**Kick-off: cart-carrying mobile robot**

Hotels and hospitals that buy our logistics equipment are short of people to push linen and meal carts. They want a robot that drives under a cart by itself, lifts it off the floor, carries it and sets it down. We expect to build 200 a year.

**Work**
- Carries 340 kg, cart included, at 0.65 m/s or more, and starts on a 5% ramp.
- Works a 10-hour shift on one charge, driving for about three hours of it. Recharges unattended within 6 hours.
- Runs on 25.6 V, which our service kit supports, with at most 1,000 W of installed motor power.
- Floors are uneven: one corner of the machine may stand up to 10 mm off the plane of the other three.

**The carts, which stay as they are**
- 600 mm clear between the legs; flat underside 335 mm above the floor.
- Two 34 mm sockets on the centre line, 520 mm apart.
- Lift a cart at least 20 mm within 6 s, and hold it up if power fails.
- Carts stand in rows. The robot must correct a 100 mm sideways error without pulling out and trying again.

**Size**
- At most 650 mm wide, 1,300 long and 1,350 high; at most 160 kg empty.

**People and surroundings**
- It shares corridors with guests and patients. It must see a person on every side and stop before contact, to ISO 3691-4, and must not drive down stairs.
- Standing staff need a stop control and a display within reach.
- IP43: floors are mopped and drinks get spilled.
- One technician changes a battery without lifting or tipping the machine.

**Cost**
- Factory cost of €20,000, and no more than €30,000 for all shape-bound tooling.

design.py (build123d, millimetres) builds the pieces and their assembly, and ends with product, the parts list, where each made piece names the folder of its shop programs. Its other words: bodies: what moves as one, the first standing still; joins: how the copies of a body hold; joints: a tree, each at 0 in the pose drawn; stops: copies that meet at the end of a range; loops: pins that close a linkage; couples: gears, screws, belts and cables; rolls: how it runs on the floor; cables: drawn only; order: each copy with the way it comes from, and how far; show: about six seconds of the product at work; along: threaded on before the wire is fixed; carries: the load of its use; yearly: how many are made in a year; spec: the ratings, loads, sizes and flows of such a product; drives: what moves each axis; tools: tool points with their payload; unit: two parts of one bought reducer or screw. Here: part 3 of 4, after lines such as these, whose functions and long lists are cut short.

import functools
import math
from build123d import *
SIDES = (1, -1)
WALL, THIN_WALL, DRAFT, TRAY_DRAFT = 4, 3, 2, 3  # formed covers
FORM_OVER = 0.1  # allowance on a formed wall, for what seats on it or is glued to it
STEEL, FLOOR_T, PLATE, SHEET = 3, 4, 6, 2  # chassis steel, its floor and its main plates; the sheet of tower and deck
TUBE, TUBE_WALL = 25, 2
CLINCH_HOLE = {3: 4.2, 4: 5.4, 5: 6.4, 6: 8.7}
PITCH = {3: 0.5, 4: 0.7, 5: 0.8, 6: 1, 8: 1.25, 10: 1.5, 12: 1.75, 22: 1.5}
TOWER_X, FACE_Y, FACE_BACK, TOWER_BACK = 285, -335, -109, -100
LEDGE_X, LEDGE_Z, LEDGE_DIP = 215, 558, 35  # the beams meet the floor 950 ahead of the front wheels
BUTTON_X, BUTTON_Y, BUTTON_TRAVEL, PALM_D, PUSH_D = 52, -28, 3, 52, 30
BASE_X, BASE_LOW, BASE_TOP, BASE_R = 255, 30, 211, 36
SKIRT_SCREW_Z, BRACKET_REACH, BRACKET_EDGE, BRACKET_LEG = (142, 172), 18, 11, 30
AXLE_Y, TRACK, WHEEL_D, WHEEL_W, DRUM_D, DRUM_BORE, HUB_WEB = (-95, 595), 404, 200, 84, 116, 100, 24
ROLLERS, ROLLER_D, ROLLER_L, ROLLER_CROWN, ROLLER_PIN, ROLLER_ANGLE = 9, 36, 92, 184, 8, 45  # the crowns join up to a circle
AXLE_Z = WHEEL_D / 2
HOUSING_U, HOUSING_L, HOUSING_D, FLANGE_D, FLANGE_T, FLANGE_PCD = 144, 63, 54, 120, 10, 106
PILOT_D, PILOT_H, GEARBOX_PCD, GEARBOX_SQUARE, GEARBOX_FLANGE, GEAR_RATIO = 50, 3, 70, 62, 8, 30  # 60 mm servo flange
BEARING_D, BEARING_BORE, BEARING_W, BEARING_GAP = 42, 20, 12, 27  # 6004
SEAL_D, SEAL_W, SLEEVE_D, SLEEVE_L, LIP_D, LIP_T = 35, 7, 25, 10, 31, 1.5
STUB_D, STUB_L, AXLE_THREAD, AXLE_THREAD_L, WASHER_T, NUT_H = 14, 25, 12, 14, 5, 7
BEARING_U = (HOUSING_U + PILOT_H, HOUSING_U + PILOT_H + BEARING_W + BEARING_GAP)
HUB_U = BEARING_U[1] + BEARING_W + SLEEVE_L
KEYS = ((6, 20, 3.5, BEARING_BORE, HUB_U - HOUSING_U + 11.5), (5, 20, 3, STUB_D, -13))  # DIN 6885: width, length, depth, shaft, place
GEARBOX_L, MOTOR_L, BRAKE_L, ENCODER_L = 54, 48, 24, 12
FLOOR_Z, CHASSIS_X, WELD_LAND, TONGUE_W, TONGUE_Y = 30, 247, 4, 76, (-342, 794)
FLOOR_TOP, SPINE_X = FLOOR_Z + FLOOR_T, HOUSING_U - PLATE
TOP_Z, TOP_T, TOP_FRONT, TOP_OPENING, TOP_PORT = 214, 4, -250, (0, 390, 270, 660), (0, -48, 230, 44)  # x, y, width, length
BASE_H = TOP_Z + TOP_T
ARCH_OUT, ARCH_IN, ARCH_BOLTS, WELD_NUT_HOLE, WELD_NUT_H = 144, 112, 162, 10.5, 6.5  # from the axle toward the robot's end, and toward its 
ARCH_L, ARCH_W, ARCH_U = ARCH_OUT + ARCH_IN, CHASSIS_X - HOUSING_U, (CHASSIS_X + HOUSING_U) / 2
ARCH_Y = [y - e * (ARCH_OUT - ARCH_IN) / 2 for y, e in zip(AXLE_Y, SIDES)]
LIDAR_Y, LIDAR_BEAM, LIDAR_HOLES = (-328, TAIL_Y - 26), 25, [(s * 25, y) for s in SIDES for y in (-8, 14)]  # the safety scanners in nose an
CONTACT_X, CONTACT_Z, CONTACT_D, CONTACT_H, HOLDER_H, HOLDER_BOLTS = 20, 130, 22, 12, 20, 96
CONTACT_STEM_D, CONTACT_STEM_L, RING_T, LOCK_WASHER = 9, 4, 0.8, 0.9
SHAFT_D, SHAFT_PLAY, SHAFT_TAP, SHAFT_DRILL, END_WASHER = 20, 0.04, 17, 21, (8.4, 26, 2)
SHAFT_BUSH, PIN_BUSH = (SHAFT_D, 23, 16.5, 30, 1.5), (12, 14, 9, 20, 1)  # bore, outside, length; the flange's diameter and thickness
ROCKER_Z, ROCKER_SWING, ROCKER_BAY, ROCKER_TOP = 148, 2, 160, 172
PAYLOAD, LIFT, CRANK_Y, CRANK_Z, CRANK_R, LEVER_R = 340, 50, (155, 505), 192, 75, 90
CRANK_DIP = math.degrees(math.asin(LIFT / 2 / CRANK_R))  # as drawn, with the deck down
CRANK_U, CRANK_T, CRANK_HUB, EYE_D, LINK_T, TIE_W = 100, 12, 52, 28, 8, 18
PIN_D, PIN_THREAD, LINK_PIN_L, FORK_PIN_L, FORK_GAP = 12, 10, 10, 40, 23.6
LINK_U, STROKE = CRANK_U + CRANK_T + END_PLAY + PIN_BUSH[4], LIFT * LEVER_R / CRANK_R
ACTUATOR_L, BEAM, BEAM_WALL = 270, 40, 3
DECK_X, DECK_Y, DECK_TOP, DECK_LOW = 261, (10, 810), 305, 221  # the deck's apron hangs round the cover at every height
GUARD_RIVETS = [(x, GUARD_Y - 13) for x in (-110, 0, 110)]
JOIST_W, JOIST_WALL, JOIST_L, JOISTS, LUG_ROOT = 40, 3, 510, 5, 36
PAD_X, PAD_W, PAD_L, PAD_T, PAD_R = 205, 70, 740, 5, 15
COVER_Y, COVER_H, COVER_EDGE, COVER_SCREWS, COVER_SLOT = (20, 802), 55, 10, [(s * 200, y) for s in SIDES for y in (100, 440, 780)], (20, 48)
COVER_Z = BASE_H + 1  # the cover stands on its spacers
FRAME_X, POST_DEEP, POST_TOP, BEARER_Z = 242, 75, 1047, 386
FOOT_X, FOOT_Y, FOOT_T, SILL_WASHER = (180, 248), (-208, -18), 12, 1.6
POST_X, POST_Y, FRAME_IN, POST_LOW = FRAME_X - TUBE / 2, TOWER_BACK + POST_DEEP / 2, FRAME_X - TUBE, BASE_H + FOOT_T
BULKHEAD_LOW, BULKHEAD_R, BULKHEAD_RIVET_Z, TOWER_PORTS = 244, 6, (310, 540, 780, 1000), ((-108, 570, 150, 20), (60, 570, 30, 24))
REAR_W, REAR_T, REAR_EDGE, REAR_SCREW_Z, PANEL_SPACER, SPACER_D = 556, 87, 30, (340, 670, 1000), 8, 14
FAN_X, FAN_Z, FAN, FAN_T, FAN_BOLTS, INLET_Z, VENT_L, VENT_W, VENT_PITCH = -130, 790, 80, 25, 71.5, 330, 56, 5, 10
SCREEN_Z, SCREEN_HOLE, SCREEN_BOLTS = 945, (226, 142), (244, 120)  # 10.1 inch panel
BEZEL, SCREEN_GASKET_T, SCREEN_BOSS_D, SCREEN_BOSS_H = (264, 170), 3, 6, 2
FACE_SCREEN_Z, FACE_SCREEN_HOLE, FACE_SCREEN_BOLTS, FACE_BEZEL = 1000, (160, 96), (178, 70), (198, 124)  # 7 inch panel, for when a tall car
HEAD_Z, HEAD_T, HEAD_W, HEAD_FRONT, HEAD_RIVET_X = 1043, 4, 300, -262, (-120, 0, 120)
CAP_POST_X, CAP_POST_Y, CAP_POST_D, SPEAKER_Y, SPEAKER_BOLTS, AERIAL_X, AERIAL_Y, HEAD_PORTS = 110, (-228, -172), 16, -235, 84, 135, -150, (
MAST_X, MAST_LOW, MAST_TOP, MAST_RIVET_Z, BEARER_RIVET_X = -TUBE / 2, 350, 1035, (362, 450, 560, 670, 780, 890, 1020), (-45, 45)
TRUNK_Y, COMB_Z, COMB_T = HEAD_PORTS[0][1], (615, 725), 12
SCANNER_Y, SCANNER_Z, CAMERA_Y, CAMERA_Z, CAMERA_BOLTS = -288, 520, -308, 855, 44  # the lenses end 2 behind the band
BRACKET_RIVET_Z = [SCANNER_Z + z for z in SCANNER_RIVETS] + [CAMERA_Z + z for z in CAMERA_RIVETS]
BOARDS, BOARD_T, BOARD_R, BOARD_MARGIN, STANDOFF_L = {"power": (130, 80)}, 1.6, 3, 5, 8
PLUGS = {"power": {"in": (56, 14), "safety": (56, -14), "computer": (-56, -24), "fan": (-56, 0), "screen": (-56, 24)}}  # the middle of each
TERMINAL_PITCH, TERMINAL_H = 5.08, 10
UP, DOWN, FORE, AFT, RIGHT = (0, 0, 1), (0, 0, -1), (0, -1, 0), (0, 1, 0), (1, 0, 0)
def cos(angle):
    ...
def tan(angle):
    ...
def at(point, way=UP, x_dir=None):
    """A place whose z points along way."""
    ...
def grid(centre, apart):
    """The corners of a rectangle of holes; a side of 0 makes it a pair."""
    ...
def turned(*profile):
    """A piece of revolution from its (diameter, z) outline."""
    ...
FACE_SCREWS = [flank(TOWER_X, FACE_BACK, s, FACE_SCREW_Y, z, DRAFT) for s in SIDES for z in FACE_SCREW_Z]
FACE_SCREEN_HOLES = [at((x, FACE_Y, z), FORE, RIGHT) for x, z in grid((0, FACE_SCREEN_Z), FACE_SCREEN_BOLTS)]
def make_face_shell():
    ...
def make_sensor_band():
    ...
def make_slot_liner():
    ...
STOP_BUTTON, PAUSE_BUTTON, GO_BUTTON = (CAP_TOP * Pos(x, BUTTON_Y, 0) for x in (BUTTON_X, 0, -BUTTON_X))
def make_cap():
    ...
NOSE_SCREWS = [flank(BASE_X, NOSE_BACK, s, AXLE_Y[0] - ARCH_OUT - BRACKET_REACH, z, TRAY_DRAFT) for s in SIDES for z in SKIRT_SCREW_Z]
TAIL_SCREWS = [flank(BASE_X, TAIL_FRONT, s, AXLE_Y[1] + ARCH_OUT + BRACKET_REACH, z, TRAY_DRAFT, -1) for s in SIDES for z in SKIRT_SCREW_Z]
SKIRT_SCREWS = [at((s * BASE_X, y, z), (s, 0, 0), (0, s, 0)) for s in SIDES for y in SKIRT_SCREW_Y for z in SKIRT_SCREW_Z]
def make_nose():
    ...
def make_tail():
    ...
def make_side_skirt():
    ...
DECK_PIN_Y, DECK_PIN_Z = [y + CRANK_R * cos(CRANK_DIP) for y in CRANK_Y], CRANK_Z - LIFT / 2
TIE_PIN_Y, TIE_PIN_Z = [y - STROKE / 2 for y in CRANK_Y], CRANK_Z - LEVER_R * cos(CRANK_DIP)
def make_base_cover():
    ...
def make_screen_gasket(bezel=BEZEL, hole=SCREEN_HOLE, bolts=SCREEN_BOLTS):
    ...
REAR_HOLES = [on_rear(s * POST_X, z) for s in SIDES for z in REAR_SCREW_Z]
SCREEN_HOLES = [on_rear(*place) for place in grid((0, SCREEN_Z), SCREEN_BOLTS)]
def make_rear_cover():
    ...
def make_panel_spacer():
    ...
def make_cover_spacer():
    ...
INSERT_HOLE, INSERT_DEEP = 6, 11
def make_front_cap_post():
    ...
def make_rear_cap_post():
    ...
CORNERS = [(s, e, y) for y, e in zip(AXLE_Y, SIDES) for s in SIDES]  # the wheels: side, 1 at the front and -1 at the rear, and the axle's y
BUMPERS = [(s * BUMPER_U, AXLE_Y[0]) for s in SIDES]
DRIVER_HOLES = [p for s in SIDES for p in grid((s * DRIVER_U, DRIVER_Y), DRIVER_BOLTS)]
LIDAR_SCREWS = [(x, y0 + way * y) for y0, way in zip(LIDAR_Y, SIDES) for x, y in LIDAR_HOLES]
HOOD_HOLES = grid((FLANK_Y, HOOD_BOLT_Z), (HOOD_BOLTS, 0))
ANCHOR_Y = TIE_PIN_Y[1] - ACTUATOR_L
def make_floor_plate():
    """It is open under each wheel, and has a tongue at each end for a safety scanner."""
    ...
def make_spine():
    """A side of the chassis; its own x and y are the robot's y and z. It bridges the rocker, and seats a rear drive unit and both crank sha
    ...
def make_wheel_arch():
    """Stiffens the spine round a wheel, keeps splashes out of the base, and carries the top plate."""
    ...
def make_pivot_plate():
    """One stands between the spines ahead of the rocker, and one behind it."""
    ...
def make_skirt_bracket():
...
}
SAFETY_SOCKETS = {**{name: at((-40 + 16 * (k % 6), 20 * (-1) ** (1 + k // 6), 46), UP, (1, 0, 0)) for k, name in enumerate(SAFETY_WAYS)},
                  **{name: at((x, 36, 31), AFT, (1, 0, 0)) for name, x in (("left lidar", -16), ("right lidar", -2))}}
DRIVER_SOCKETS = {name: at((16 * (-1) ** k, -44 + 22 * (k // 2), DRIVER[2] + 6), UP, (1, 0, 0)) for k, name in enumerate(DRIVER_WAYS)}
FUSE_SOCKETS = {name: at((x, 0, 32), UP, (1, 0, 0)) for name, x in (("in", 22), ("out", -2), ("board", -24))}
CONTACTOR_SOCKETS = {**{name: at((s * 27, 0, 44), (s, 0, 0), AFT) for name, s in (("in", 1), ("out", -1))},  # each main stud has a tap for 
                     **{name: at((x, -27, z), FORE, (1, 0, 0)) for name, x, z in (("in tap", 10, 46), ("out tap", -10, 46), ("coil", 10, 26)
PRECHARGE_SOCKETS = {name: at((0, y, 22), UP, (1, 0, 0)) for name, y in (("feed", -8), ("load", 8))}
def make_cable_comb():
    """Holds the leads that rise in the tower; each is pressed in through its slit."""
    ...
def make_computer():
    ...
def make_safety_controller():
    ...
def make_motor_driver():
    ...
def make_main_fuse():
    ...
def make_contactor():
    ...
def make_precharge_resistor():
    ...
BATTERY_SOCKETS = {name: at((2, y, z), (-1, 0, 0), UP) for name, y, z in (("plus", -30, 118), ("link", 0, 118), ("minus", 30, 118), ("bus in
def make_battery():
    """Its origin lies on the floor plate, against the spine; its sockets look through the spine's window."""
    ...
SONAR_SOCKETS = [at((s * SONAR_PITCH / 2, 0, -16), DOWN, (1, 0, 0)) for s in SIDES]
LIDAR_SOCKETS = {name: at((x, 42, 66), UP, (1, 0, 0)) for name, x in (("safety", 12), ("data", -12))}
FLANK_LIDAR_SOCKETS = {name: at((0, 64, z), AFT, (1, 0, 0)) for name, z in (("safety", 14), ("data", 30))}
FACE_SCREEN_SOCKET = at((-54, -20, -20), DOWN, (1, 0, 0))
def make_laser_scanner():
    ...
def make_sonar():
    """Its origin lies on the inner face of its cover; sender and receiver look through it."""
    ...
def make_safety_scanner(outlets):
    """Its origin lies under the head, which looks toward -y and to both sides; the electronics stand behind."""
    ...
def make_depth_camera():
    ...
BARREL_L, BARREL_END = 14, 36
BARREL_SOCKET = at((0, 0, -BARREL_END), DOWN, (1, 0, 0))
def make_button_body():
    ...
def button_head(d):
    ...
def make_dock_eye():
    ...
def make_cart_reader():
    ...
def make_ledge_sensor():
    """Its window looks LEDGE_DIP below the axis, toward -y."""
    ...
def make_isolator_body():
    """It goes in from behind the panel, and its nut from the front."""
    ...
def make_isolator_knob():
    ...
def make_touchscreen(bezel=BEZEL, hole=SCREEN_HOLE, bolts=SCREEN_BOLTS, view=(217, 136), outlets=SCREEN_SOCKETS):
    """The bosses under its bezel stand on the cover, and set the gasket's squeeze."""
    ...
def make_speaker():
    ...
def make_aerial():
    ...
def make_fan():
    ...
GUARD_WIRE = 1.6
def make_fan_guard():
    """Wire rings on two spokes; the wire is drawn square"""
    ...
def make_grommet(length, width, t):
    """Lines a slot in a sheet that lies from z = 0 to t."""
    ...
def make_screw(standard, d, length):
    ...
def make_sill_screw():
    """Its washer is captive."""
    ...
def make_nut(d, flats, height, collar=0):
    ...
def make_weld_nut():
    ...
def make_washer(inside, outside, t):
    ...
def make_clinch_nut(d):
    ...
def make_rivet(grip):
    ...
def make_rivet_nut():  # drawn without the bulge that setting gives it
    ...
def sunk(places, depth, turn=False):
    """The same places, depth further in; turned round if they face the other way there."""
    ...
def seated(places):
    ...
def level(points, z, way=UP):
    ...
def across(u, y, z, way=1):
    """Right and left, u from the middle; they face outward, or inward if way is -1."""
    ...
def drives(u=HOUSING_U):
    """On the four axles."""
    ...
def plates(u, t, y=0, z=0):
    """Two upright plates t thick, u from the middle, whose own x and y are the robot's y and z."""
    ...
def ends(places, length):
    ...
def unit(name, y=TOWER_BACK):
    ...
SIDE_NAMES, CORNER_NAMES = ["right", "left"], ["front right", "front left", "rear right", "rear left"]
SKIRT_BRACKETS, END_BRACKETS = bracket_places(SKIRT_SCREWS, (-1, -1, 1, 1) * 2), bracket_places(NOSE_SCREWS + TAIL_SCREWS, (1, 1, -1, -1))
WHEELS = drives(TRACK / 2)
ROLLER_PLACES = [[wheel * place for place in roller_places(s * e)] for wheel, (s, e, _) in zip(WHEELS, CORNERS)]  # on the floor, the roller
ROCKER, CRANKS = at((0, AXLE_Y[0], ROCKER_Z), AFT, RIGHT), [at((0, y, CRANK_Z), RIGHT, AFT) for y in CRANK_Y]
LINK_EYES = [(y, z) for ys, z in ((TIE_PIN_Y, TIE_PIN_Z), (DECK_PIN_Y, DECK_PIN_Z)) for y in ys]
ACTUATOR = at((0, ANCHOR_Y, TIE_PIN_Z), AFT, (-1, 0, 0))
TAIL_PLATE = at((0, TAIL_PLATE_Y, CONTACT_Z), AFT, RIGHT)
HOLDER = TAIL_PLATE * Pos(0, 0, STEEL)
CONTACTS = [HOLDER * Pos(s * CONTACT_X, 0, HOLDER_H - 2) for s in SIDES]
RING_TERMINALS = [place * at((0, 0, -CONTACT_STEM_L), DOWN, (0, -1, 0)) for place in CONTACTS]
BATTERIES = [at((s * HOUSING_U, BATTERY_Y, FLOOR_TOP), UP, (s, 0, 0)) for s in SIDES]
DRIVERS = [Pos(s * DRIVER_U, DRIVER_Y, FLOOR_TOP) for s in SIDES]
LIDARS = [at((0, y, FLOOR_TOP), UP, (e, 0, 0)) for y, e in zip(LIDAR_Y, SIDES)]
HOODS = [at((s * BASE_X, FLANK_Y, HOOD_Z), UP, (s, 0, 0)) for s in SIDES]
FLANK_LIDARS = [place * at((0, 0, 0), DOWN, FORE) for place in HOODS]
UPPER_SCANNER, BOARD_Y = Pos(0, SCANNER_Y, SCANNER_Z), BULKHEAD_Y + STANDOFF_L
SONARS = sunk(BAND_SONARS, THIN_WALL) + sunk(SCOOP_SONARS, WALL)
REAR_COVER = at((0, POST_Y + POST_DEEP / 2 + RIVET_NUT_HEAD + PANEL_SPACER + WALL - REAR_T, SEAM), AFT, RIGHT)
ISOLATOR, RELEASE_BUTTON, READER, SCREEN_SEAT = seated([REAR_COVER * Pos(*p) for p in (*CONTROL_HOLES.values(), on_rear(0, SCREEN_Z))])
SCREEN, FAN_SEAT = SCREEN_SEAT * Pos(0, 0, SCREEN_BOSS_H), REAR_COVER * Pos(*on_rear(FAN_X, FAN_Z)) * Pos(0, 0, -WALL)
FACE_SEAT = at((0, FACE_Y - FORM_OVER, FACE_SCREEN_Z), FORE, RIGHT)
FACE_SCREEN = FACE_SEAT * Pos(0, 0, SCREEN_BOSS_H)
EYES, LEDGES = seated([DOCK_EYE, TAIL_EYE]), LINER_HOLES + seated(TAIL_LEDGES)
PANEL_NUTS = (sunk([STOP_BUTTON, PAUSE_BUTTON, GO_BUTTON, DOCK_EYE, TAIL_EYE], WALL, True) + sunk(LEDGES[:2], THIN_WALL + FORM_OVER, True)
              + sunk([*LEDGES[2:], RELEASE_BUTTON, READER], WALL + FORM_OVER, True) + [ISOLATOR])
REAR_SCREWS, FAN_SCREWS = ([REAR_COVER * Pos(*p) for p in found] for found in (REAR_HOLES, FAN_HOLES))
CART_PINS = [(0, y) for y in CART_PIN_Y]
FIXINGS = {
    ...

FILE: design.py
    "cover": ("Screw M5x65", seated(level(COVER_SCREWS, COVER_Z + COVER_H))),
    "nose": ("Screw M5x10", sunk(NOSE_SCREWS, -2 * FORM_OVER)),
    "tail": ("Screw M5x10", seated(TAIL_SCREWS)),
    "skirts": ("Screw M5x10", SKIRT_SCREWS),
    "face": ("Screw M5x8", FACE_SCREWS),
    "cap": ("Screw M5x10", level(CAP_POSTS, HEAD_Z, DOWN)),
    "rear": ("Screw M5x25", seated(REAR_SCREWS)),
    "drivers": ("Screw M3x8", level(DRIVER_HOLES, FLOOR_TOP + 3)),
    "units": ("Screw M4x8", [at((x, TOWER_BACK + 3, z), AFT) for x, z in UNIT_HOLES]),
    "speaker": ("Screw M4x10", level(SPEAKER_HOLES, HEAD_Z + HEAD_T + 3)),
    "holder": ("Screw M3x8", [HOLDER * Pos(s * HOLDER_BOLTS / 2, 0, 5) for s in SIDES]),
    "contact washers": ("Spring washer M4", sunk(RING_TERMINALS, -RING_T)),
    "contacts": ("Screw M4x8", sunk(RING_TERMINALS, -RING_T - LOCK_WASHER)),
    "fan": ("Screw M4x40", seated(FAN_SCREWS)),
    "fan nuts": ("Nut M4", sunk(FAN_SCREWS, WALL + FAN_T + GUARD_WIRE, True)),
    "lidars": ("Screw M3x10", level(LIDAR_SCREWS, FLOOR_Z, DOWN)),
    "scanner": ("Screw M3x8", level([(x, SCANNER_Y + y) for x, y in SCANNER_HOLES], SCANNER_Z - STEEL, DOWN)),
    "camera": ("Screw M3x8", [at((MAST_X - STEEL, CAMERA_Y, CAMERA_Z + j * CAMERA_BOLTS / 2), (-1, 0, 0)) for j in SIDES]),
    "boards": ("Screw M3x8", [at((x, BOARD_Y + BOARD_T, z), AFT) for x, z in STANDOFFS]),
    "screen": ("Screw M3x12", sunk([REAR_COVER * Pos(*p) for p in SCREEN_HOLES], WALL, True)),
    "face screen": ("Screw M3x12", sunk(FACE_SCREEN_HOLES, WALL, True)),
    "bulkhead": ("Rivet 4x8", [at((x, BULKHEAD_Y, z), FORE) for x, z in BULKHEAD_RIVETS]),
    "mast": ("Rivet 4x8", [at((0, TOWER_BACK, z), AFT) for z in MAST_RIVET_Z]),
    "mast brackets": ("Steel rivet 4x10", [at((MAST_X - STEEL, MAST_Y, z), (-1, 0, 0)) for z in BRACKET_RIVET_Z]),
    "head shelf": ("Rivet 4x12", [at((x, BULKHEAD_Y - HEAD_T, z), FORE) for x, z in HEAD_RIVETS]),
    "deck guard": ("Rivet 4x10", level(GUARD_RIVETS, BASE_H + SHEET)),
    **{f"{name} lidar": ("Screw M3x8", [place * at((x, y, -STEEL), DOWN) for x, y in LIDAR_HOLES]) for name, place in zip(SIDE_NAMES, FLANK_LIDARS)},
    "hoods": ("Hood screw, thread lock", [place for y, z in HOOD_HOLES for place in across(HOUSING_U + STEEL, y, z)]),
}


def fixed(piece, shape):
    return [place * shape for name, places in FIXINGS.values() if name == piece for place in places]


def copies(places, shape):
    return [place * shape for place in places]


def key_places(width, length, depth, shaft, z):
    return [place * at((shaft / 2 - depth, 0, z), RIGHT, UP) for place in drives()]


def dipped(places):
    return [place * Rot(0, 0, -CRANK_DIP) for place in places]


if __name__ == "__main__":
    assembly = Compound(children=[
        Pos(0, 0, FLOOR_Z) * make_floor_plate(),  # Floor plate-1
        *copies(plates(SPINE_X, PLATE), make_spine()),  # Spine
        *copies([at((0, AXLE_Y[0] + y, 0), FORE, RIGHT) for y in (-ROCKER_BAY / 2, ROCKER_BAY / 2 + PLATE)], make_pivot_plate()),  # Pivot plate
        *copies([Pos(s * ARCH_U, y, 0) for y in ARCH_Y for s in SIDES], make_wheel_arch()),  # Wheel arch
        *copies(SKIRT_BRACKETS, make_skirt_bracket()),  # Skirt bracket
        *copies(END_BRACKETS, make_end_bracket()),  # End bracket
        TAIL_PLATE * make_tail_plate(),  # Tail plate-1
        at((-SPINE_X, ANCHOR_Y, FLOOR_TOP + BEAM / 2), RIGHT, AFT) * make_anchor_beam(),  # Anchor beam-1
        *copies(plates(FORK_GAP / 2, LINK_T, ANCHOR_Y, TIE_PIN_Z), make_anchor_lug()),  # Anchor lug
        Pos(0, 0, TOP_Z) * make_top_plate(),  # Top plate-1
        Pos(*TOP_PORT[:2], TOP_Z) * make_grommet(*TOP_PORT[2:], TOP_T),  # Top grommet-1
        Pos(0, AXLE_Y[0], 0) * make_cradle(),  # Cradle-1
        *copies(plates(SPINE_X, PLATE, AXLE_Y[0], AXLE_Z), make_cradle_cheek()),  # Cradle cheek
        ROCKER * make_rocker_tube(),  # Rocker tube-1
        ROCKER * make_rocker_shaft(),  # Rocker shaft-1
        *copies(level(BUMPERS, FLOOR_TOP), make_bumper()),  # Rubber stop
        *copies(drives(), make_bearing_housing()),  # Bearing housing
        *copies([place for u in BEARING_U for place in drives(u)], make_bearing_outer_ring()),  # Bearing outer ring
        *copies([place for u in BEARING_U for place in drives(u)], make_bearing_inner_ring()),  # Bearing inner ring
        *copies(drives(BEARING_U[0] + BEARING_W), make_outer_spacer()),  # Outer spacer
        *copies(drives(BEARING_U[0] + BEARING_W), make_inner_spacer()),  # Inner spacer
        *copies(drives(HOUSING_U + HOUSING_L - LIP_T - SEAL_W), make_shaft_seal()),  # Shaft seal
        *copies(drives(HUB_U - SLEEVE_L), make_seal_sleeve()),  # Seal sleeve
        *copies(drives(), make_axle()),  # Axle
        *copies(key_places(*KEYS[0]), make_key(*KEYS[0][:2])),  # Wheel key

        *copies(key_places(*KEYS[1]), make_key(*KEYS[1][:2])),  # Gearbox key
        *copies([WHEELS[0], WHEELS[3]], make_mecanum_hub(1)),  # Right-hand hub
        *copies(ROLLER_PLACES[0] + ROLLER_PLACES[3], make_mecanum_roller()),  # Right-hand roller
        *copies([WHEELS[1], WHEELS[2]], make_mecanum_hub(-1)),  # Left-hand hub
        *copies(ROLLER_PLACES[1] + ROLLER_PLACES[2], make_mecanum_roller()),  # Left-hand roller
        *copies(drives(HUB_U + HUB_WEB), make_washer(13, 35, WASHER_T)),  # Wheel washer
        *copies(drives(HUB_U + HUB_WEB + WASHER_T), make_nut(AXLE_THREAD, 19, NUT_H)),  # Wheel nut
        *copies(drives(), make_gearbox_case()),  # Gearbox case
        *copies(drives(), make_gearbox_output()),  # Gearbox output
        *copies(drives(HOUSING_U - GEARBOX_L), make_motor_stator()),  # Motor stator
        *copies(drives(HOUSING_U - GEARBOX_L), make_motor_rotor()),  # Motor rotor
        *copies(drives(HOUSING_U + MOTOR_Z), make_motor_brake()),  # Motor brake
        *copies(drives(HOUSING_U + MOTOR_Z - BRAKE_L), make_motor_encoder()),  # Motor encoder
        *copies(CRANKS, make_crank_tube()),  # Crank tube
        *copies(CRANKS, make_crank_shaft()),  # Crank shaft
        *copies(ends([ROCKER], ROCKER_TUBE_L) + ends(CRANKS, CRANK_TUBE_L), make_bush(*SHAFT_BUSH)),  # Shaft bush
        *copies(dipped([place for y in CRANK_Y for place in plates(CRANK_U, CRANK_T, y, CRANK_Z)]), make_bell_crank()),  # Bell crank
        *copies(dipped(plates(FORK_GAP / 2, LINK_T, CRANK_Y[1], CRANK_Z)), make_drive_lever()),  # Drive lever
        *copies(plates(LINK_U, LINK_T, sum(TIE_PIN_Y) / 2, TIE_PIN_Z), make_tie_rod()),  # Tie rod
        *copies([place for eye in LINK_EYES for place in across(LINK_U, *eye, -1)], make_bush(*PIN_BUSH)),  # Pin bush
        ACTUATOR * make_actuator_case(),  # Actuator case-1
        ACTUATOR * make_actuator_rod(),  # Actuator rod-1
        Pos(0, 0, COVER_Z) * make_base_cover(),  # Base cover-1
        *copies(level(COVER_SCREWS, BASE_H), make_cover_spacer()),  # Cover spacer
        Location() * make_deck_guard(),  # Deck guard-1
        Pos(0, sum(DECK_Y) / 2, DECK_TOP) * make_deck_pan(),  # Deck pan-1
        *copies([at((-JOIST_L / 2, y, JOIST_Z + TUBE / 2), RIGHT, AFT) for y in JOIST_Y], make_deck_joist()),  # Deck joist
        *copies([place for y in DECK_PIN_Y for place in plates(LINK_U, LINK_T, y, DECK_PIN_Z)], make_deck_lug()),  # Deck lug
        *copies([Pos(s * PAD_X, sum(DECK_Y) / 2, DECK_TOP) for s in SIDES], make_deck_pad()),  # Deck pad
        *copies(level(CART_PINS, DECK_TOP), make_cart_pin()),  # Cart pin
        *copies(BATTERIES, make_battery()),  # Battery
        *copies(DRIVERS, make_motor_driver()),  # Motor driver
        HOLDER * make_contact_holder(),  # Contact holder-1
        *copies(CONTACTS, make_charge_contact()),  # Charge contact
        *copies(RING_TERMINALS, make_ring_terminal()),  # Ring terminal
        UPPER_SCANNER * make_laser_scanner(),  # Laser scanner-1
        *copies(LIDARS, make_safety_scanner(LIDAR_SOCKETS)),  # Safety scanner
        *copies(FLANK_LIDARS, make_safety_scanner(FLANK_LIDAR_SOCKETS)),  # Flank safety scanner
        *copies(HOODS, make_scanner_hood()),  # Scanner hood
        *copies(LEDGES, make_ledge_sensor()),  # Ledge sensor
        Location() * make_nose(),  # Nose-1
        Location() * make_tail(),  # Tail-1
        *copies(plates(BASE_X - WALL, WALL), make_side_skirt()),  # Side skirt
        *copies([Pos(0, 0, BASE_H), at((0, 0, POST_LOW), DOWN, (-1, 0, 0))], make_tower_foot()),  # Tower foot
        *copies([Pos(s * POST_X, POST_Y, POST_LOW) for s in SIDES], make_tower_post()),  # Tower post
        at((-FRAME_IN, TOWER_BACK + TUBE / 2, BEARER_Z), RIGHT, AFT) * make_bearer(),  # Bearer-1
        at((-FRAME_X, TOWER_BACK + TUBE / 2, POST_TOP + TUBE / 2), RIGHT, AFT) * make_head_rail(),  # Head rail-1
        Location() * make_bulkhead(),  # Bulkhead-1
        unit("computer") * make_computer(),  # Computer-1
        unit("safety") * make_safety_controller(),  # Safety controller-1
        unit("fuse") * make_main_fuse(),  # Main fuse-1
        *copies([unit("contactor 1"), unit("contactor 2")], make_contactor()),  # Contactor
        unit("precharge") * make_precharge_resistor(),  # Precharge resistor-1
        unit("power", BOARD_Y) * make_power_board(),  # Power board-1
        *copies([Pos(0, BULKHEAD_Y, z) for z in COMB_Z], make_cable_comb()),  # Cable comb
        at((TOWER_PORTS[0][0], TOWER_BACK, TOWER_PORTS[0][1]), FORE, RIGHT) * make_grommet(*TOWER_PORTS[0][2:], SHEET),  # Tower grommet-1
        at((TOWER_PORTS[1][0], TOWER_BACK, TOWER_PORTS[1][1]), FORE, RIGHT) * make_grommet(*TOWER_PORTS[1][2:], SHEET),  # Lead grommet-1
        *copies([Pos(x, y, HEAD_Z) for x, y, _, _ in HEAD_PORTS], make_grommet(*HEAD_PORTS[0][2:], HEAD_T)),  # Shelf grommet
        Pos(0, MAST_Y, MAST_LOW) * make_sensor_mast(),  # Sensor mast-1
        Pos(0, BULKHEAD_Y, SCANNER_Z) * make_scanner_bracket(),  # Scanner bracket-1
        at((MAST_X - STEEL, BULKHEAD_Y, CAMERA_Z), RIGHT, AFT) * make_camera_bracket(),  # Camera bracket-1
        Pos(0, CAMERA_Y, CAMERA_Z) * make_depth_camera(),  # Depth camera-1
        Pos(0, BULKHEAD_Y, HEAD_Z) * make_head_shelf(),  # Head shelf-1
        Pos(0, SPEAKER_Y, HEAD_Z + HEAD_T) * make_speaker(),  # Speaker-1
        *copies(level(AERIALS, HEAD_Z + HEAD_T), make_aerial()),  # Aerial
        Location() * make_face_shell(),  # Face shell-1
        Location() * make_sensor_band(),  # Sensor band-1
        Pos(0, FORM_OVER, 0) * make_slot_liner(),  # Slot liner-1
        *copies(SONARS[:3], make_sonar()),  # Band sonar
        *copies(SONARS[3:], make_sonar()),  # Nose sonar
        *copies(EYES, make_dock_eye()),  # Dock eye
        Location() * make_cap(),  # Cap-1
        *copies([Pos(x, y, HEAD_Z + HEAD_T) for x, y in CAP_POSTS[:2]], make_front_cap_post()),  # Front cap post
        *copies([Pos(x, y, HEAD_Z + HEAD_T) for x, y in CAP_POSTS[2:]], make_rear_cap_post()),  # Rear cap post
        STOP_BUTTON * make_button_body(),  # Stop button body-1
        STOP_BUTTON * button_head(PALM_D),  # Stop button head-1
        GO_BUTTON * make_button_body(),  # Go button body-1
        GO_BUTTON * button_head(PALM_D),  # Go button head-1
        *copies([PAUSE_BUTTON, RELEASE_BUTTON], make_button_body()),  # Push button body
        *copies([PAUSE_BUTTON, RELEASE_BUTTON], button_head(PUSH_D)),  # Push button head
        *copies(PANEL_NUTS, make_nut(22, 27, 4)),  # Panel nut
        REAR_COVER * make_rear_cover(),  # Rear cover-1
        *copies(sunk(REAR_SCREWS, WALL + PANEL_SPACER), make_panel_spacer()),  # Panel spacer
        FAN_SEAT * make_fan(),  # Fan-1
        FAN_SEAT * Pos(0, 0, -FAN_T) * make_fan_guard(),  # Fan guard-1
        ISOLATOR * make_isolator_body(),  # Isolator body-1
        ISOLATOR * make_isolator_knob(),  # Isolator knob-1
        SCREEN_SEAT * make_screen_gasket(),  # Screen gasket-1
        SCREEN * make_touchscreen(),  # Touchscreen-1
        FACE_SEAT * make_screen_gasket(FACE_BEZEL, FACE_SCREEN_HOLE, FACE_SCREEN_BOLTS),  # Face gasket-1
        FACE_SCREEN * make_touchscreen(FACE_BEZEL, FACE_SCREEN_HOLE, FACE_SCREEN_BOLTS, (155, 87), [FACE_SCREEN_SOCKET]),  # Face screen-1
        READER * make_cart_reader(),  # Cart reader-1
        *fixed("Weld nut M8", make_weld_nut()),  # Weld nut M8
        *fixed("Clinch nut M6", make_clinch_nut(6)),  # Clinch nut M6
        *fixed("Clinch nut M5", make_clinch_nut(5)),  # Clinch nut M5
        *fixed("Clinch nut M4", make_clinch_nut(4)),  # Clinch nut M4
        *fixed("Standoff M3x8", make_washer(3, CLINCH_HOLE[3], STANDOFF_L)),  # Standoff M3x8
        *fixed("Insert M5", turned((5, 0), (INSERT_HOLE, 0), (INSERT_HOLE, -8), (5, -8))),  # Insert M5
        *fixed("Rivet nut M5", make_rivet_nut()),  # Rivet nut M5
        *fixed("Link pin", make_shoulder_screw(LINK_PIN_L)),  # Link pin
        *fixed("Fork pin", make_shoulder_screw(FORK_PIN_L)),  # Fork pin
        *fixed("Nut M10", make_nut(PIN_THREAD, 16, 8.4, 3)),  # Nut M10
        *fixed("Shaft washer", make_washer(*END_WASHER)),  # Shaft washer
        *fixed("Screw M8x16", make_screw("ISO7380", 8, 16)),  # Screw M8x16
        *fixed("Screw M6x16", make_screw("ISO7380", 6, 16)),  # Screw M6x16
        *fixed("Screw M5x8", make_screw("ISO7380", 5, 8)),  # Screw M5x8
        *fixed("Screw M5x10", make_screw("ISO7380", 5, 10)),  # Screw M5x10
        *fixed("Screw M5x16", make_screw("ISO4762", 5, 16)),  # Screw M5x16
        *fixed("Screw M5x25", make_screw("ISO7380", 5, 25)),  # Screw M5x25
        *fixed("Screw M5x65", make_screw("ISO4762", 5, 65)),  # Screw M5x65
        *fixed("Screw M4x8", make_screw("ISO7380", 4, 8)),  # Screw M4x8
        *fixed("Screw M4x10", make_screw("ISO7380", 4, 10)),  # Screw M4x10
        *fixed("Screw M4x40", make_screw("ISO7380", 4, 40)),  # Screw M4x40
        *fixed("Nut M4", make_nut(4, 7, 3.2, 1.8)),  # Nut M4
        *fixed("Spring washer M4", make_washer(4.1, 7.6, LOCK_WASHER)),  # Spring washer M4
        *fixed("Screw M3x8", make_screw("ISO7380", 3, 8)),  # Screw M3x8
        *fixed("Screw M3x10", make_screw("ISO7380", 3, 10)),  # Screw M3x10
        *fixed("Screw M3x12", make_screw("ISO7380", 3, 12)),  # Screw M3x12
        *fixed("Hood screw, thread lock", make_screw("ISO7380", 5, 10)),  # Hood screw, thread lock
        *fixed("Sill screw", make_sill_screw()),  # Sill screw
        *fixed("Steel rivet 4x10", make_rivet(TUBE_WALL + STEEL)),  # Steel rivet 4x10
        *fixed("Rivet 4x8", make_rivet(2 * SHEET)),  # Rivet 4x8
        *fixed("Rivet 4x10", make_rivet(3 * SHEET)),  # Rivet 4x10
        *fixed("Rivet 4x12", make_rivet(HEAD_T + SHEET + TUBE_WALL)),  # Rivet 4x12
    ])


# ---------------------------------------------------------------- product
def some(piece, *numbers):
    return [f"{piece}-{n}" for n in numbers]


def first(piece, count):
    return some(piece, *range(1, count + 1))


def each(number, *pieces):
    return [f"{piece}-{number}" for piece in pieces]


def fasteners(key):
    """The copies of one set of fasteners."""
    piece, places = FIXINGS[key]
    before = sum(len(found) for name, found in list(FIXINGS.values())[:list(FIXINGS).index(key)] if name == piece)
    return some(piece, *range(before + 1, before + len(places) + 1))


def xyz(vector):
    return [round(v, 3) + 0.0 for v in vector]


def way_of(place):
    return xyz(place.z_axis.direction)


def made(material, finish, *pieces, **more):
    return {piece: {"folder": piece.lower().replace(" ", "_"), "material": material, "finish": finish, **more} for piece in pieces}


def bought(name, finish, material, grams, threads=()):
    return {"bought": name, "finish": finish, "material": material, "grams": grams, **({"threads": list(threads)} if threads else {})}


def thread(d, start, end, male=False):
    return {"male": male, "d": d, "pitch": PITCH[d], "from": xyz(start), "to": xyz(end)}


def tapped(d, points, z0, z1):
    return [thread(d, (x, y, z0), (x, y, z1)) for x, y in points]


WHITE, BLACK, COAT, BRIGHT = "#e6e7e3 plastic", "#14171f plastic", "#25272b paint", "aluminium"
GEAR_MOTOR = f"brushless gear motor 24 V 200 W 3000 rpm with {GEAR_RATIO}:1 hollow-shaft planetary gearbox, spring brake 1 N m, and encoder"
GEAR_MOTOR_PARTS = {"Gearbox case": 560, "Gearbox output": 230, "Motor stator": 780, "Motor rotor": 330, "Motor brake": 420, "Motor encoder": 60}
MECANUM = f"Mecanum wheel {WHEEL_D} x {WHEEL_W} with {ROLLERS} polyurethane rollers on sealed ball bearings, 200 kg, keyed bore {BEARING_BORE}"
LIFT_ACTUATOR = f"linear actuator 24 V 8 A, 4000 N, stroke {STROKE:.0f}, with self-locking lead screw, end switches, position sensor and built-in CAN controller"
STOP = "emergency stop button 22 mm, two opening contacts 24 V, latching, with spring"
GO = "palm button 22 mm, 24 V, with return spring"
PUSH = "push button 22 mm, 24 V, with return spring"
MAIN_SWITCH = "battery isolator switch 48 V 100 A with detent"
LIDAR = "safety laser scanner 24 V 4 W, PL d, 3 m protective field, two OSSD outputs and Ethernet"
SONAR = "ultrasonic range sensor 12 V 0.3 W, RS485 in and out"
BARREL, PIN_END = [thread(22, (0, 0, 0), (0, 0, -BARREL_L), True)], [thread(PIN_THREAD, (0, 0, -3), (0, 0, -16), True)]

PIECES = {
    **made("ABS", WHITE, "Face shell", "Cap", "Nose", "Tail", "Side skirt", "Base cover", "Rear cover", "Front cap post", "Rear cap post", "Panel spacer", "Cover spacer"),
    **made("ABS", BLACK, "Sensor band", "Slot liner"),
    **made("mild steel S235", COAT, "Floor plate", "Spine", "Pivot plate", "Wheel arch", "Skirt bracket", "End bracket", "Tail plate", "Anchor beam", "Anchor lug", "Cradle", "Cradle cheek", "Rocker tube",
           "Crank tube", "Bell crank", "Drive lever", "Tie rod", "Deck pan", "Deck joist", "Deck lug", "Scanner bracket", "Camera bracket", "Scanner hood"),
    **made("aluminium 5052-H32", "black anodised aluminium", "Top plate", "Deck guard", "Bulkhead", "Head shelf"),
    **made("aluminium 5052-H32", BRIGHT, "Tower foot"),
    **made("aluminium 6063-T6", BRIGHT, *[name.capitalize() for name in TUBES]),
    **made("aluminium 6061-T6", BRIGHT, "Bearing housing", "Outer spacer"),
    **made("steel C45", "blackened steel", "Axle"),
    **made("stainless steel 303", "stainless steel", "Inner spacer", "Seal sleeve", "Cart pin", "Rocker shaft", "Crank shaft"),
    **made("foam", "black rubber", "Screen gasket", "Face gasket", "Cable comb"),
    **made("rubber", "black rubber", "Deck pad"),
    **made("PA12", BLACK, "Contact holder"),
    **made("brass C360", "nickel", "Charge contact"),
    **made("FR4", "green plastic", "Power board"),
    **{part: bought(GEAR_MOTOR, "black paint" if "Motor" in part else "steel", "steel", grams) for part, grams in GEAR_MOTOR_PARTS.items()},
    **{f"{hand} hub": bought(f"{hand.lower()} {MECANUM}", "zinc steel", "steel", 2300) for hand in ("Right-hand", "Left-hand")},
    **{f"{hand} roller": bought(f"{hand.lower()} {MECANUM}", "#3a3c40 plastic", "TPU", 130) for hand in ("Right-hand", "Left-hand")},
    "Actuator case": bought(LIFT_ACTUATOR, "black paint", "aluminium", 2100),
    "Actuator rod": bought(LIFT_ACTUATOR, "stainless steel", "stainless steel", 500),
    "Bearing outer ring": {"bought": "BEARING 6004"},
    "Bearing inner ring": {"bought": "BEARING 6004"},
    "Shaft seal": bought("lip seal 25 x 35 x 7 NBR", "black rubber", "rubber NBR", 7),
    **{name: bought("flanged steel-backed PTFE bush {} x {} x {}".format(*sizes), "bronze", "steel", grams) for name, sizes, grams in (("Shaft bush", SHAFT_BUSH, 16), ("Pin bush", PIN_BUSH, 4))},
    **{name: bought(f"shoulder screw ISO 7379 {PIN_D} x {length}, M{PIN_THREAD}", "blackened steel", "steel", grams, PIN_END) for name, length, grams in (("Link pin", LINK_PIN_L, 32), ("Fork pin", FORK_PIN_L, 59))},
    "Shaft washer": bought("large washer {} x {} x {}".format(*END_WASHER), "zinc steel", "steel", 7),
    **{name: bought(f"parallel key DIN 6885 A {width} x {width} x {length}", "steel", "steel", grams) for name, (width, length, *_), grams in zip(("Wheel key", "Gearbox key"), KEYS, (5, 4))},
    "Wheel washer": bought("hardened washer DIN 6340 13", "blackened steel", "steel", 32),
    "Wheel nut": bought("thin all-metal self-locking nut M12", "zinc steel", "steel", 11, tapped(AXLE_THREAD, [(0, 0)], 0, NUT_H)),
    "Rubber stop": bought("rubber bump stop 20 x 5 with M4 stud", "black rubber", "rubber NR", 4, [thread(4, (0, 0, 0), (0, 0, -6), True)]),
    "Battery": bought("LiFePO4 battery pack 25.6 V 30 Ah with 60 A fuse, protection board and thermistor, for parallel use", "#2c4a78 plastic", "ABS", 8000),
    "Ring terminal": bought("crimp ring terminal M4, 1.5-2.5 mm2", "tin", "copper", 0.7),
    "Motor driver": bought("two-channel brushless motor driver 24 V 2 x 20 A with brake outputs, a fused 10 A outlet and safe torque off", "black anodised aluminium", "aluminium", 650),
    "Computer": bought("fanless computer 12 V 15 W with Wi-Fi and inertial unit", "black anodised aluminium", "aluminium", 1300),
    "Safety controller": bought("safety controller 24 V 3 W, two channels, with speed monitor", "#e0b81c plastic", "PC", 320),
    "Main fuse": bought("two-way fuse block 58 V with a 60 A and a 7.5 A fuse", "black plastic", "PA6", 90),
    "Contactor": bought("DC contactor 80 A with mirror contact, coil 24 V 2 W", "black plastic", "PA6", 190),
    "Precharge resistor": bought("metal-clad resistor 33 ohm 25 W", "aluminium", "aluminium", 20),
    "Laser scanner": bought("laser scanner 12 V 3 W, 25 m", BLACK, "PC", 190, tapped(3, SCANNER_HOLES, 0, 8)),
    "Safety scanner": bought(LIDAR, BLACK, "aluminium", 450, tapped(3, LIDAR_HOLES, 0, 8)),
    "Flank safety scanner": bought(f"{LIDAR}, sockets at the back", BLACK, "aluminium", 450, tapped(3, LIDAR_HOLES, 0, 8)),
    "Ledge sensor": bought(f"laser ledge sensor 22 mm, 24 V 1 W, 2 m, looking {LEDGE_DIP} degrees down, output on while it sees the floor", BLACK, "PC", 40, BARREL),
    "Band sonar": bought(SONAR, "#8d9296 plastic", "ABS", 20),
    "Nose sonar": bought(SONAR, "#8d9296 plastic", "ABS", 20),
    "Depth camera": bought("depth and colour camera 5 V 2 W, USB", "#23272f plastic", "aluminium", 75, [thread(3, (MAST_X, 0, j * CAMERA_BOLTS / 2), (MAST_X + 7, 0, j * CAMERA_BOLTS / 2)) for j in SIDES]),
    "Dock eye": bought("infrared docking sensor 22 mm, 5 V 0.2 W", BLACK, "PC", 25, BARREL),
    "Cart reader": bought("RFID reader 22 mm for the carts' tags, 5 V 0.5 W, with its panel seal", BLACK, "PC", 30, BARREL),
    "Touchscreen": bought("10.1 inch touchscreen 5 V 6 W, USB-C", BLACK, "glass", 750, tapped(3, grid((0, 0), SCREEN_BOLTS), -SCREEN_BOSS_H, 7)),
    "Face screen": bought("7 inch touchscreen 5 V 4 W, picture and power through one USB-C socket", BLACK, "glass", 300, tapped(3, grid((0, 0), FACE_SCREEN_BOLTS), -SCREEN_BOSS_H, 7)),
    "Speaker": bought("boxed loudspeaker 4 ohm 5 W", "black plastic", "ABS", 120),
    "Aerial": bought("Wi-Fi aerial 2.4 and 5 GHz with M6 stud", "black plastic", "ABS", 15, [thread(6, (0, 0, 0), (0, 0, -9), True)]),
    "Fan": bought("fan 80 x 25, 12 V 1.5 W", "black plastic", "PBT-GF30", 85),
    "Fan guard": bought("wire finger guard 80 mm", "zinc steel", "steel", 16),
    "Stop button body": bought(STOP, "black plastic", "PA6", 45, BARREL),
    "Stop button head": bought(STOP, "#c8402c plastic", "PA6", 14),
    "Go button body": bought(GO, "black plastic", "PA6", 35, BARREL),
    "Go button head": bought(GO, "#4b5052 plastic", "PA6", 14),
    "Push button body": bought(PUSH, "black plastic", "PA6", 35, BARREL),
    "Push button head": bought(PUSH, BLACK, "PA6", 6),
    "Isolator body": bought(MAIN_SWITCH, "black plastic", "PA6", 110, [thread(22, (0, 0, 5), (0, 0, -WALL), True)]),
    "Isolator knob": bought(MAIN_SWITCH, "#c8402c plastic", "PA6", 12),
    "Panel nut": bought("panel nut M22 x 1.5", "black plastic", "PA6", 2, [thread(22, (0, 0, 0), (0, 0, 4))]),
    **{name: bought(f"oval grommet {length} x {width}", "black rubber", "rubber EPDM", 5) for name, (*_, length, width) in zip(("Top grommet", "Tower grommet", "Lead grommet", "Shelf grommet"), (TOP_PORT, *TOWER_PORTS, HEAD_PORTS[0]))},
    **{f"Clinch nut M{d}": {"bought": f"CLINCH M{d}"} for d in (4, 5, 6)},
    "Weld nut M8": bought("hexagon weld nut DIN 929 M8", "steel", "steel", 5, tapped(8, [(0, 0)], -0.9, WELD_NUT_H)),
    "Standoff M3x8": {"bought": "STANDOFF M3x8"},
    "Insert M5": {"bought": "INSERT M5x8"},
    "Rivet nut M5": bought("aluminium rivet nut M5", "aluminium", "aluminium", 1, [thread(5, (0, 0, -6.5), (0, 0, -12))]),
    # Screws and pins in the base take medium threadlocker; those through plastic have a dry locking patch.
    **{f"Screw {size}": {"bought": f"ISO7380 {size}"} for size in ("M3x8", "M3x10", "M3x12", "M4x8", "M4x10", "M4x40", "M5x8", "M5x10", "M5x25", "M6x16", "M8x16")},
    **{f"Screw {size}": {"bought": f"ISO4762 {size}"} for size in ("M5x16", "M5x65")},
    "Hood screw, thread lock": {"bought": "ISO7380 M5x10"},
    "Sill screw": bought("socket screw M8 x 30 with captive washer", "zinc steel", "steel", 19, [thread(8, (0, 0, 0), (0, 0, SILL_WASHER - 30), True)]),
    "Spring washer M4": bought("spring lock washer M4, DIN 127 B", "zinc steel", "spring steel", 0.2),
    **{f"Nut M{d}": {"bought": f"ISO10511 M{d}"} for d in (4, PIN_THREAD)},
    "Steel rivet 4x10": {**bought("steel blind rivet 4 x 10, dome, zinc steel, grip 4.5 to 6.5", "zinc steel", "steel", 1.4), "set": True},
    **{f"Rivet 4x{length}": {**bought(f"blind rivet 4 x {length}, dome, aluminium, grip {grip}", "aluminium", "aluminium", 0.6), "set": True} for length, grip in ((8, "3 to 5"), (10, "5 to 6.5"), (12, "6.5 to 8.5"))},
}


def pair(piece, n):
    """The two copies that belong to unit n."""
    return some(piece, 2 * n - 1, 2 * n)


def bearings(ring, n):
    """The inboard and the outboard one of wheel n."""
    return some(f"Bearing {ring} ring", n, n + len(CORNERS))


def mecanum(n):
    """The hub of wheel n, and its rollers."""
    hand, k = "Right-hand" if n in (1, 4) else "Left-hand", (n - 1) // 2
    return f"{hand} hub-{k + 1}", some(f"{hand} roller", *range(k * ROLLERS + 1, (k + 1) * ROLLERS + 1))


def join(kind, one, others):
    return [[one, other, kind] for other in others]


def hinge(name, on, point, axis, **more):
    return {"name": name, "type": "hinge", "on": on, "moves": name, "at": xyz(point), "axis": xyz(axis), **more}


def slide(name, on, point, axis, travel):
    return {"name": name, "type": "slide", "on": on, "moves": name, "at": xyz(point), "axis": xyz(axis), "range": [0, travel]}


DRIVE_UNITS = list(zip(range(1, 5), CORNERS, CORNER_NAMES))
BUTTONS = [("stop", STOP_BUTTON, "Stop button", 1), ("go", GO_BUTTON, "Go button", 1), ("pause", PAUSE_BUTTON, "Push button", 1), ("brake release", RELEASE_BUTTON, "Push button", 2)]
BRACKETS = first("Skirt bracket", 8) + first("End bracket", 4)
BRACKET_ARCHES = some("Wheel arch", 1, 1, 3, 3, 2, 2, 4, 4, 1, 2, 3, 4)
SHEETS = {  # the sheet that each nut is pressed into or welded to, before that sheet is welded or fitted
    "arch nuts": some("Wheel arch", 1, 1, 2, 2, 3, 3, 4, 4),
    "bracket nuts": [bracket for bracket in BRACKETS for _ in SKIRT_SCREW_Z],
    **{key: [sheet] * len(fasteners(key)) for key, sheet in (("cover nuts", "Top plate-1"), ("cart pin nuts", "Deck pan-1"), ("unit nuts", "Bulkhead-1"), ("face nuts", "Bulkhead-1"),
                                                             ("aerial nuts", "Head shelf-1"), ("speaker nuts", "Head shelf-1"))},
}
CLINCHED = [entry for key, sheets in SHEETS.items() for entry in zip(fasteners(key), FIXINGS[key][1], sheets)]
DECK_LUGS = list(zip(first("Deck lug", 4), some("Deck joist", 2, 2, 4, 4), some("Pin bush", 5, 6, 7, 8)))
TIES = [(f"{name} tie", f"Tie rod-{n}", some("Pin bush", n, n + 2)) for n, name in enumerate(SIDE_NAMES, 1)]

BODIES = {
    "chassis": ["Floor plate-1"],
    "rocker": each(1, "Cradle", "Rocker tube") + first("Cradle cheek", 2) + pair("Shaft bush", 1),
    "front crank": ["Crank tube-1"] + pair("Bell crank", 1) + pair("Shaft bush", 2) + fasteners("front tie pins") + fasteners("front deck pins"),
    "rear crank": ["Crank tube-2"] + pair("Bell crank", 2) + pair("Shaft bush", 3) + first("Drive lever", 2) + [copy for key in ("rear tie pins", "rear deck pins", "fork pin", "fork nut") for copy in fasteners(key)],
    **{name: [tie, *bushes] for name, tie, bushes in TIES},
    "deck": ["Deck pan-1"] + first("Deck joist", JOISTS) + first("Deck pad", 2) + first("Cart pin", 2) + fasteners("cart pins") + fasteners("cart pin nuts") + [copy for lug, _, bush in DECK_LUGS for copy in (lug, bush)],
    "actuator": ["Actuator case-1"],
    "lift": ["Actuator rod-1"],
    "isolator": ["Isolator knob-1"],
}
JOINTS = [
    hinge("rocker", "chassis", ROCKER.position, AFT, range=[-ROCKER_SWING, ROCKER_SWING]),
    hinge("actuator", "chassis", ACTUATOR.position, RIGHT),
    slide("lift", "actuator", ACTUATOR.position, AFT, STROKE),
    *[hinge(f"{name} crank", "chassis", place.position, RIGHT) for name, place in zip(("front", "rear"), CRANKS)],
    *[hinge(name, "rear crank", (s * LINK_U, TIE_PIN_Y[1], TIE_PIN_Z), RIGHT) for (name, _, _), s in zip(TIES, SIDES)],
    hinge("deck", "rear crank", (0, DECK_PIN_Y[1], DECK_PIN_Z), RIGHT),
    hinge("isolator", "chassis", ISOLATOR.position, AFT, range=[0, 90], holds_by=each(1, "Isolator knob", "Isolator body")),
]
LOOPS = [{"between": between, "at": xyz(point), "axis": list(RIGHT)} for between, point in (
    (["lift", "rear crank"], (0, TIE_PIN_Y[1], TIE_PIN_Z)),
    *[([name, "front crank"], (s * LINK_U, TIE_PIN_Y[0], TIE_PIN_Z)) for (name, _, _), s in zip(TIES, SIDES)],
    (["deck", "front crank"], (0, DECK_PIN_Y[0], DECK_PIN_Z)))]
STOPS = [*[{"joint": "rocker", "at": s * ROCKER_SWING, "between": ["Cradle-1", stop]} for s, stop in zip(SIDES, first("Rubber stop", 2))],
         *[{"joint": "lift", "at": end, "between": each(1, "Actuator rod", "Actuator case")} for end in (0, STROKE)]]
DRIVES = [{"joint": "lift", "by": each(1, "Actuator case", "Actuator rod"), "rated": 4000, "peak": 5000, "speed": 12}]

JOINS = [
    # Chassis, rocker, cranks and deck are MAG-welded in jigs, the tower's frame TIG-welded.
    *join("weld", "Floor plate-1", first("Spine", 2) + first("Pivot plate", 2) + first("Wheel arch", 4) + ["Anchor beam-1"]),
    *[j for n in (1, 2) for j in join("weld", f"Spine-{n}", first("Pivot plate", 2) + some("Wheel arch", n, n + 2) + each(1, "Anchor beam", "Tail plate"))],
    *[[bracket, arch, "weld"] for bracket, arch in zip(BRACKETS, BRACKET_ARCHES)],
    *join("weld", "Anchor beam-1", first("Anchor lug", 2)),
    *join("weld", "Cradle-1", first("Cradle cheek", 2) + ["Rocker tube-1"]),
    *join("weld", "Crank tube-1", pair("Bell crank", 1)),
    *join("weld", "Crank tube-2", pair("Bell crank", 2) + first("Drive lever", 2)),
    *join("weld", "Deck pan-1", first("Deck joist", JOISTS)),
    *[j for lug, joist, bush in DECK_LUGS for j in ([lug, joist, "weld"], [bush, lug, "press"])],
    *[j for n in (1, 2) for j in join("weld", f"Tower post-{n}", [f"Tower foot-{n}"] + each(1, "Bearer", "Head rail"))],
    *[j for n, tube in enumerate(["Rocker tube-1"] + first("Crank tube", 2), 1) for j in join("press", tube, pair("Shaft bush", n))],
    *[j for _, tie, bushes in TIES for j in join("press", tie, bushes)],
    *[[nut, sheet, "weld" if nut in fasteners("arch nuts") else "press"] for nut, _, sheet in CLINCHED],  # clinched: the sheet flows into the nut's undercut
    *join("press", "Bulkhead-1", fasteners("standoffs")),
    *[[insert, post, "press"] for insert, post in zip(fasteners("post inserts"), first("Front cap post", 2) + first("Rear cap post", 2))],  # knurled, and melted in
    *[[nut, f"Tower post-{1 + (place.position.X < 0)}", "crimp"] for nut, place in zip(fasteners("rear nuts"), REAR_SCREWS)],
    # ABS is bonded with methacrylate, the sonars with silicone and the contacts with epoxy; the foam and rubber pieces have an adhesive back.
    *join("glue", "Face shell-1", each(1, "Sensor band", "Slot liner", "Face gasket")),
    *join("glue", "Sensor band-1", first("Band sonar", 3)),
    *join("glue", "Nose-1", first("Nose sonar", 2)),
    *join("glue", "Cap-1", first("Front cap post", 2) + first("Rear cap post", 2)),
    *join("glue", "Rear cover-1", first("Panel spacer", len(REAR_HOLES)) + ["Screen gasket-1"]),
    *join("glue", "Base cover-1", first("Cover spacer", len(COVER_SCREWS))),
    *join("glue", "Deck pan-1", first("Deck pad", 2)),
    *join("glue", "Contact holder-1", first("Charge contact", 2)),
    *join("glue", "Bulkhead-1", first("Cable comb", 2)),
    ["Top plate-1", "Top grommet-1", "snap"],
    *join("snap", "Bulkhead-1", each(1, "Tower grommet", "Lead grommet")),
    *join("snap", "Head shelf-1", first("Shelf grommet", 2)),
]

for n, (s, e, y), name in DRIVE_UNITS:
    carrier, wheel, rotor, (hub, rollers) = "rocker" if e > 0 else "chassis", f"{name} wheel", f"{name} rotor", mecanum(n)
    BODIES[carrier] += (each(n, "Bearing housing", "Outer spacer", "Shaft seal", "Gearbox case", "Motor stator", "Motor brake", "Motor encoder") + bearings("outer", n)
                        + fasteners(f"{name} gearbox") + fasteners(f"{name} housing"))
    BODIES[wheel] = [hub] + each(n, "Axle", "Inner spacer", "Seal sleeve", "Wheel key", "Gearbox key", "Wheel washer", "Wheel nut", "Gearbox output") + bearings("inner", n)
    BODIES[rotor] = each(n, "Motor rotor")
    JOINS += join("press", f"Bearing housing-{n}", bearings("outer", n) + each(n, "Shaft seal")) + join("press", f"Axle-{n}", bearings("inner", n) + each(n, "Wheel key", "Gearbox key"))
    JOINTS += [hinge(wheel, carrier, (s * TRACK / 2, y, AXLE_Z), RIGHT), hinge(rotor, carrier, (s * (HOUSING_U + MOTOR_Z), y, AXLE_Z), RIGHT)]
    DRIVES += [{"joint": wheel, "by": each(n, "Motor stator", "Motor rotor"), "rated": 17, "peak": 35, "speed": 600, "brake": True}]
    for k, (roller, place) in enumerate(zip(rollers, ROLLER_PLACES[n - 1]), 1):
        BODIES[f"{name} roller {k}"] = [roller]
        JOINTS += [hinge(f"{name} roller {k}", wheel, place.position, place.z_axis.direction)]

for name, place, piece, n in BUTTONS:
    BODIES[f"{name} button"] = [f"{piece} head-{n}"]
    JOINTS += [slide(f"{name} button", "chassis", place.position, -place.z_axis.direction, BUTTON_TRAVEL)]
    STOPS += [{"joint": f"{name} button", "at": BUTTON_TRAVEL, "between": each(n, f"{piece} head", f"{piece} body")}]

# ---------------------------------------------------------------- cables
RED, DARK, GREY, YELLOW = "red rubber", "black rubber", "grey rubber", "yellow rubber"


def port(place, out, aside=0, body="chassis"):
    """A cable's end at a socket, and how far it runs straight from there."""
    return body, (place * Pos(aside, 0, 0)).position, place.z_axis.direction, out


def lead(d, finish, start, *corners, end):
    """A cable round corners of four diameters' radius. None keeps the coordinate of the corner before."""
    radius, points = 4 * d, [start[1], start[1] + start[2] * start[3]]
    for corner in corners:
        points.append(Vector(*[was if now is None else now for now, was in zip(corner, points[-1])]))
    points += [end[1] + end[2] * end[3], end[1]]
    points = [b for a, b in zip([None] + points, points) if a is None or (b - a).length > 1]
    through = [[start[0], xyz(start[1]), xyz(start[2])]]
    for k, (a, b, c) in enumerate(zip(points, points[1:], points[2:])):
        u, v = (b - a).normalized(), (c - b).normalized()
        half = u.get_angle(v) / 2
        reach, crown = radius * tan(half), [(b + (v - u).normalized() * radius * (1 / cos(half) - 1), (u + v).normalized())] if half > 25 else []
        through += [["chassis" if k else start[0], xyz(point), xyz(way)] for point, way in ((b - u * reach, u), *crown, (b + v * reach, v)) if reach > 1]
    return {"d": d, "finish": finish, "through": through + [[end[0], xyz(end[1]), xyz(-end[2])]]}


def ports_of(place, found, body="chassis"):
    return lambda name, out, aside=0: port(place * found[name], out, aside, body)


computer, safety, fuse, precharge = (ports_of(unit(name), found) for name, found in (("computer", COMPUTER_SOCKETS), ("safety", SAFETY_SOCKETS), ("fuse", FUSE_SOCKETS), ("precharge", PRECHARGE_SOCKETS)))
contactor_1, contactor_2 = (ports_of(unit(f"contactor {n}"), CONTACTOR_SOCKETS) for n in (1, 2))
power = ports_of(unit("power", BOARD_Y + BOARD_T), {plug: at((x, y, TERMINAL_H if plug == "in" else 0), UP, AFT) for plug, (x, y) in PLUGS["power"].items()})
right_pack, left_pack = (ports_of(place, BATTERY_SOCKETS) for place in BATTERIES)
right_driver, left_driver = (ports_of(place, DRIVER_SOCKETS) for place in DRIVERS)
front_lidar, rear_lidar = (ports_of(place, LIDAR_SOCKETS) for place in LIDARS)
right_lidar, left_lidar = (ports_of(place, FLANK_LIDAR_SOCKETS) for place in FLANK_LIDARS)
actuator = ports_of(ACTUATOR, ACTUATOR_SOCKETS, "actuator")
front_right, front_left, rear_right, rear_left = (ports_of(place, {"motor": MOTOR_SOCKET, "encoder": ENCODER_SOCKET}, "rocker" if e > 0 else "chassis") for place, (_, e, _) in zip(drives(HOUSING_U - GEARBOX_L), CORNERS))
PORT_Y, PORT_Z = TOP_PORT[1], TOWER_PORTS[0][1]  # where leads pass the top plate and the bulkhead
TRUNK_OUT = PORT_Z - (unit("computer") * COMPUTER_SOCKETS["camera"]).position.Z


def sonar(k, i, out):
    return port(SONARS[k] * SONAR_SOCKETS[i], out)


def panel(place, out, aside=0):
    return port(place * BARREL_SOCKET, out, aside)


# Rails and what they feed:
#   25.6 V, 60 A: two packs in parallel (each with its own fuse, joined plus to plus and minus to minus) - isolator - fuse block - contactor 1 - contactor 2 (10 mm2)
#     - the right and the left motor driver, and from each back to the minus of the pack beside it (6 mm2).
#     Contactor 1 closes first and charges the drivers through the resistor across contactor 2 (0.8 A), which closes a second later.
#     Each driver runs the two wheels of its side. A motor (20 A peak) and its brake (24 V, 0.3 A) share one cable; its encoder and Hall sensors have another.
#     The right driver's fused outlet feeds the lift's actuator (8 A), so the contactors cut that too. One CAN bus runs from the computer through both drivers to the actuator.
#   25.6 V, 7 A: the fuse block's 7.5 A way (0.75 mm2) - power board (own fuse) - safety controller (2.5 A), which feeds and reads the four safety scanners
#     and the four ledge sensors, reads the stop and release buttons and the contactors' mirror contacts, holds both coils,
#     and gives each driver its enable and the 24 V for its logic and brake outputs.
#     The scanners in nose, tail and both flanks see all round; the controller picks their fields by the wheels' speeds, for going ahead, back, sideways and round.
#     A person in a scanner's field, a lost floor or the stop button brakes the motors, then drops both contactors; the brakes close, and the lift's screw holds the deck.
#     The computer has no part in that. The controller allows 0.76 m/s ahead, and 0.3 m/s sideways and in reverse. The brakes open for pushing while the release button is held.
#   12 V, 3 A: power board - computer, whose ports feed and read the upper scanner, camera, face screen, sonars, cart reader, speaker and both dock eyes (2.6 A in all),
#     and read the safety scanners and both packs. The front eye finds the dock; the tail's eye and scanner steer the robot back onto it, and under a cart.
#   12 V, 3 A: power board - fan.
#   5 V, 2 A: power board - touchscreen, on a smaller plug that fits no 12 V outlet.
#   Charge, 29.2 V, 15 A: the two contacts go to the right pack's protection board, which keeps them dead off the dock.
# Service loops let each pack be plugged while it stands beside the robot, and the rear cover while it stands on the deck.
# Each cable ends in a plug or lug and is tied to the frame along its way; these aren't drawn, and the grey and yellow ones and the sensors' have several cores
CABLES = [
    lead(6, RED, right_pack("plus", 26), (None, None, 200), (None, 330, None), (None, None, 135), (None, 229, 145), (None, 2, None), (100, PORT_Y, 176), (None, None, 262), (196, -68, None), (None, None, 470),
         (212, -91, 608), (141, None, None), (None, None, 560), end=panel(ISOLATOR, 43, 4)),
    lead(6, RED, panel(ISOLATOR, 34, -4), (133, None, None), (None, None, 608), (199, None, None), (186, -68, 470), (None, None, 279), (122, -39, None), end=fuse("in", 29)),
    lead(6, RED, fuse("out", 29), (206, None, None), (None, None, 407), end=contactor_1("in", 29)),
    lead(6, RED, contactor_1("out", 12), end=contactor_2("in", 12)),
    lead(5, RED, contactor_2("out", 32, 4), (28, PORT_Y, 407), (None, None, 160), (102, None, None), (None, 70, None), end=right_driver("plus", 90)),
    lead(5, RED, contactor_2("out", 59, -4), (None, PORT_Y, 402), (None, None, 179), (-121, None, None), (None, 70, None), end=left_driver("plus", 109)),
    lead(5, DARK, right_pack("minus", 25), (None, 405, 185), (None, None, 132), (None, 129, None), (160, None, 101), end=right_driver("minus", 31)),
    lead(5, DARK, left_pack("minus", 25, -4), (None, None, 190), (None, 316, None), (None, None, 137), (None, 125, None), end=left_driver("minus", 67)),
    *[lead(6, finish, right_pack("link", 45 + aside, aside), (None, 415 + aside, 47 + aside), (aside - 101, None, None), end=left_pack("link", 45 + aside, aside)) for finish, aside in ((RED, 4), (DARK, -4))],
    lead(2.1, RED, contactor_2("in tap", 66), end=precharge("feed", 24)),
    lead(2.1, RED, contactor_2("out tap", 50), end=precharge("load", 16)),
    lead(2.1, RED, fuse("board", 16), (None, None, 659), end=power("in", 29, -TERMINAL_PITCH / 2)),
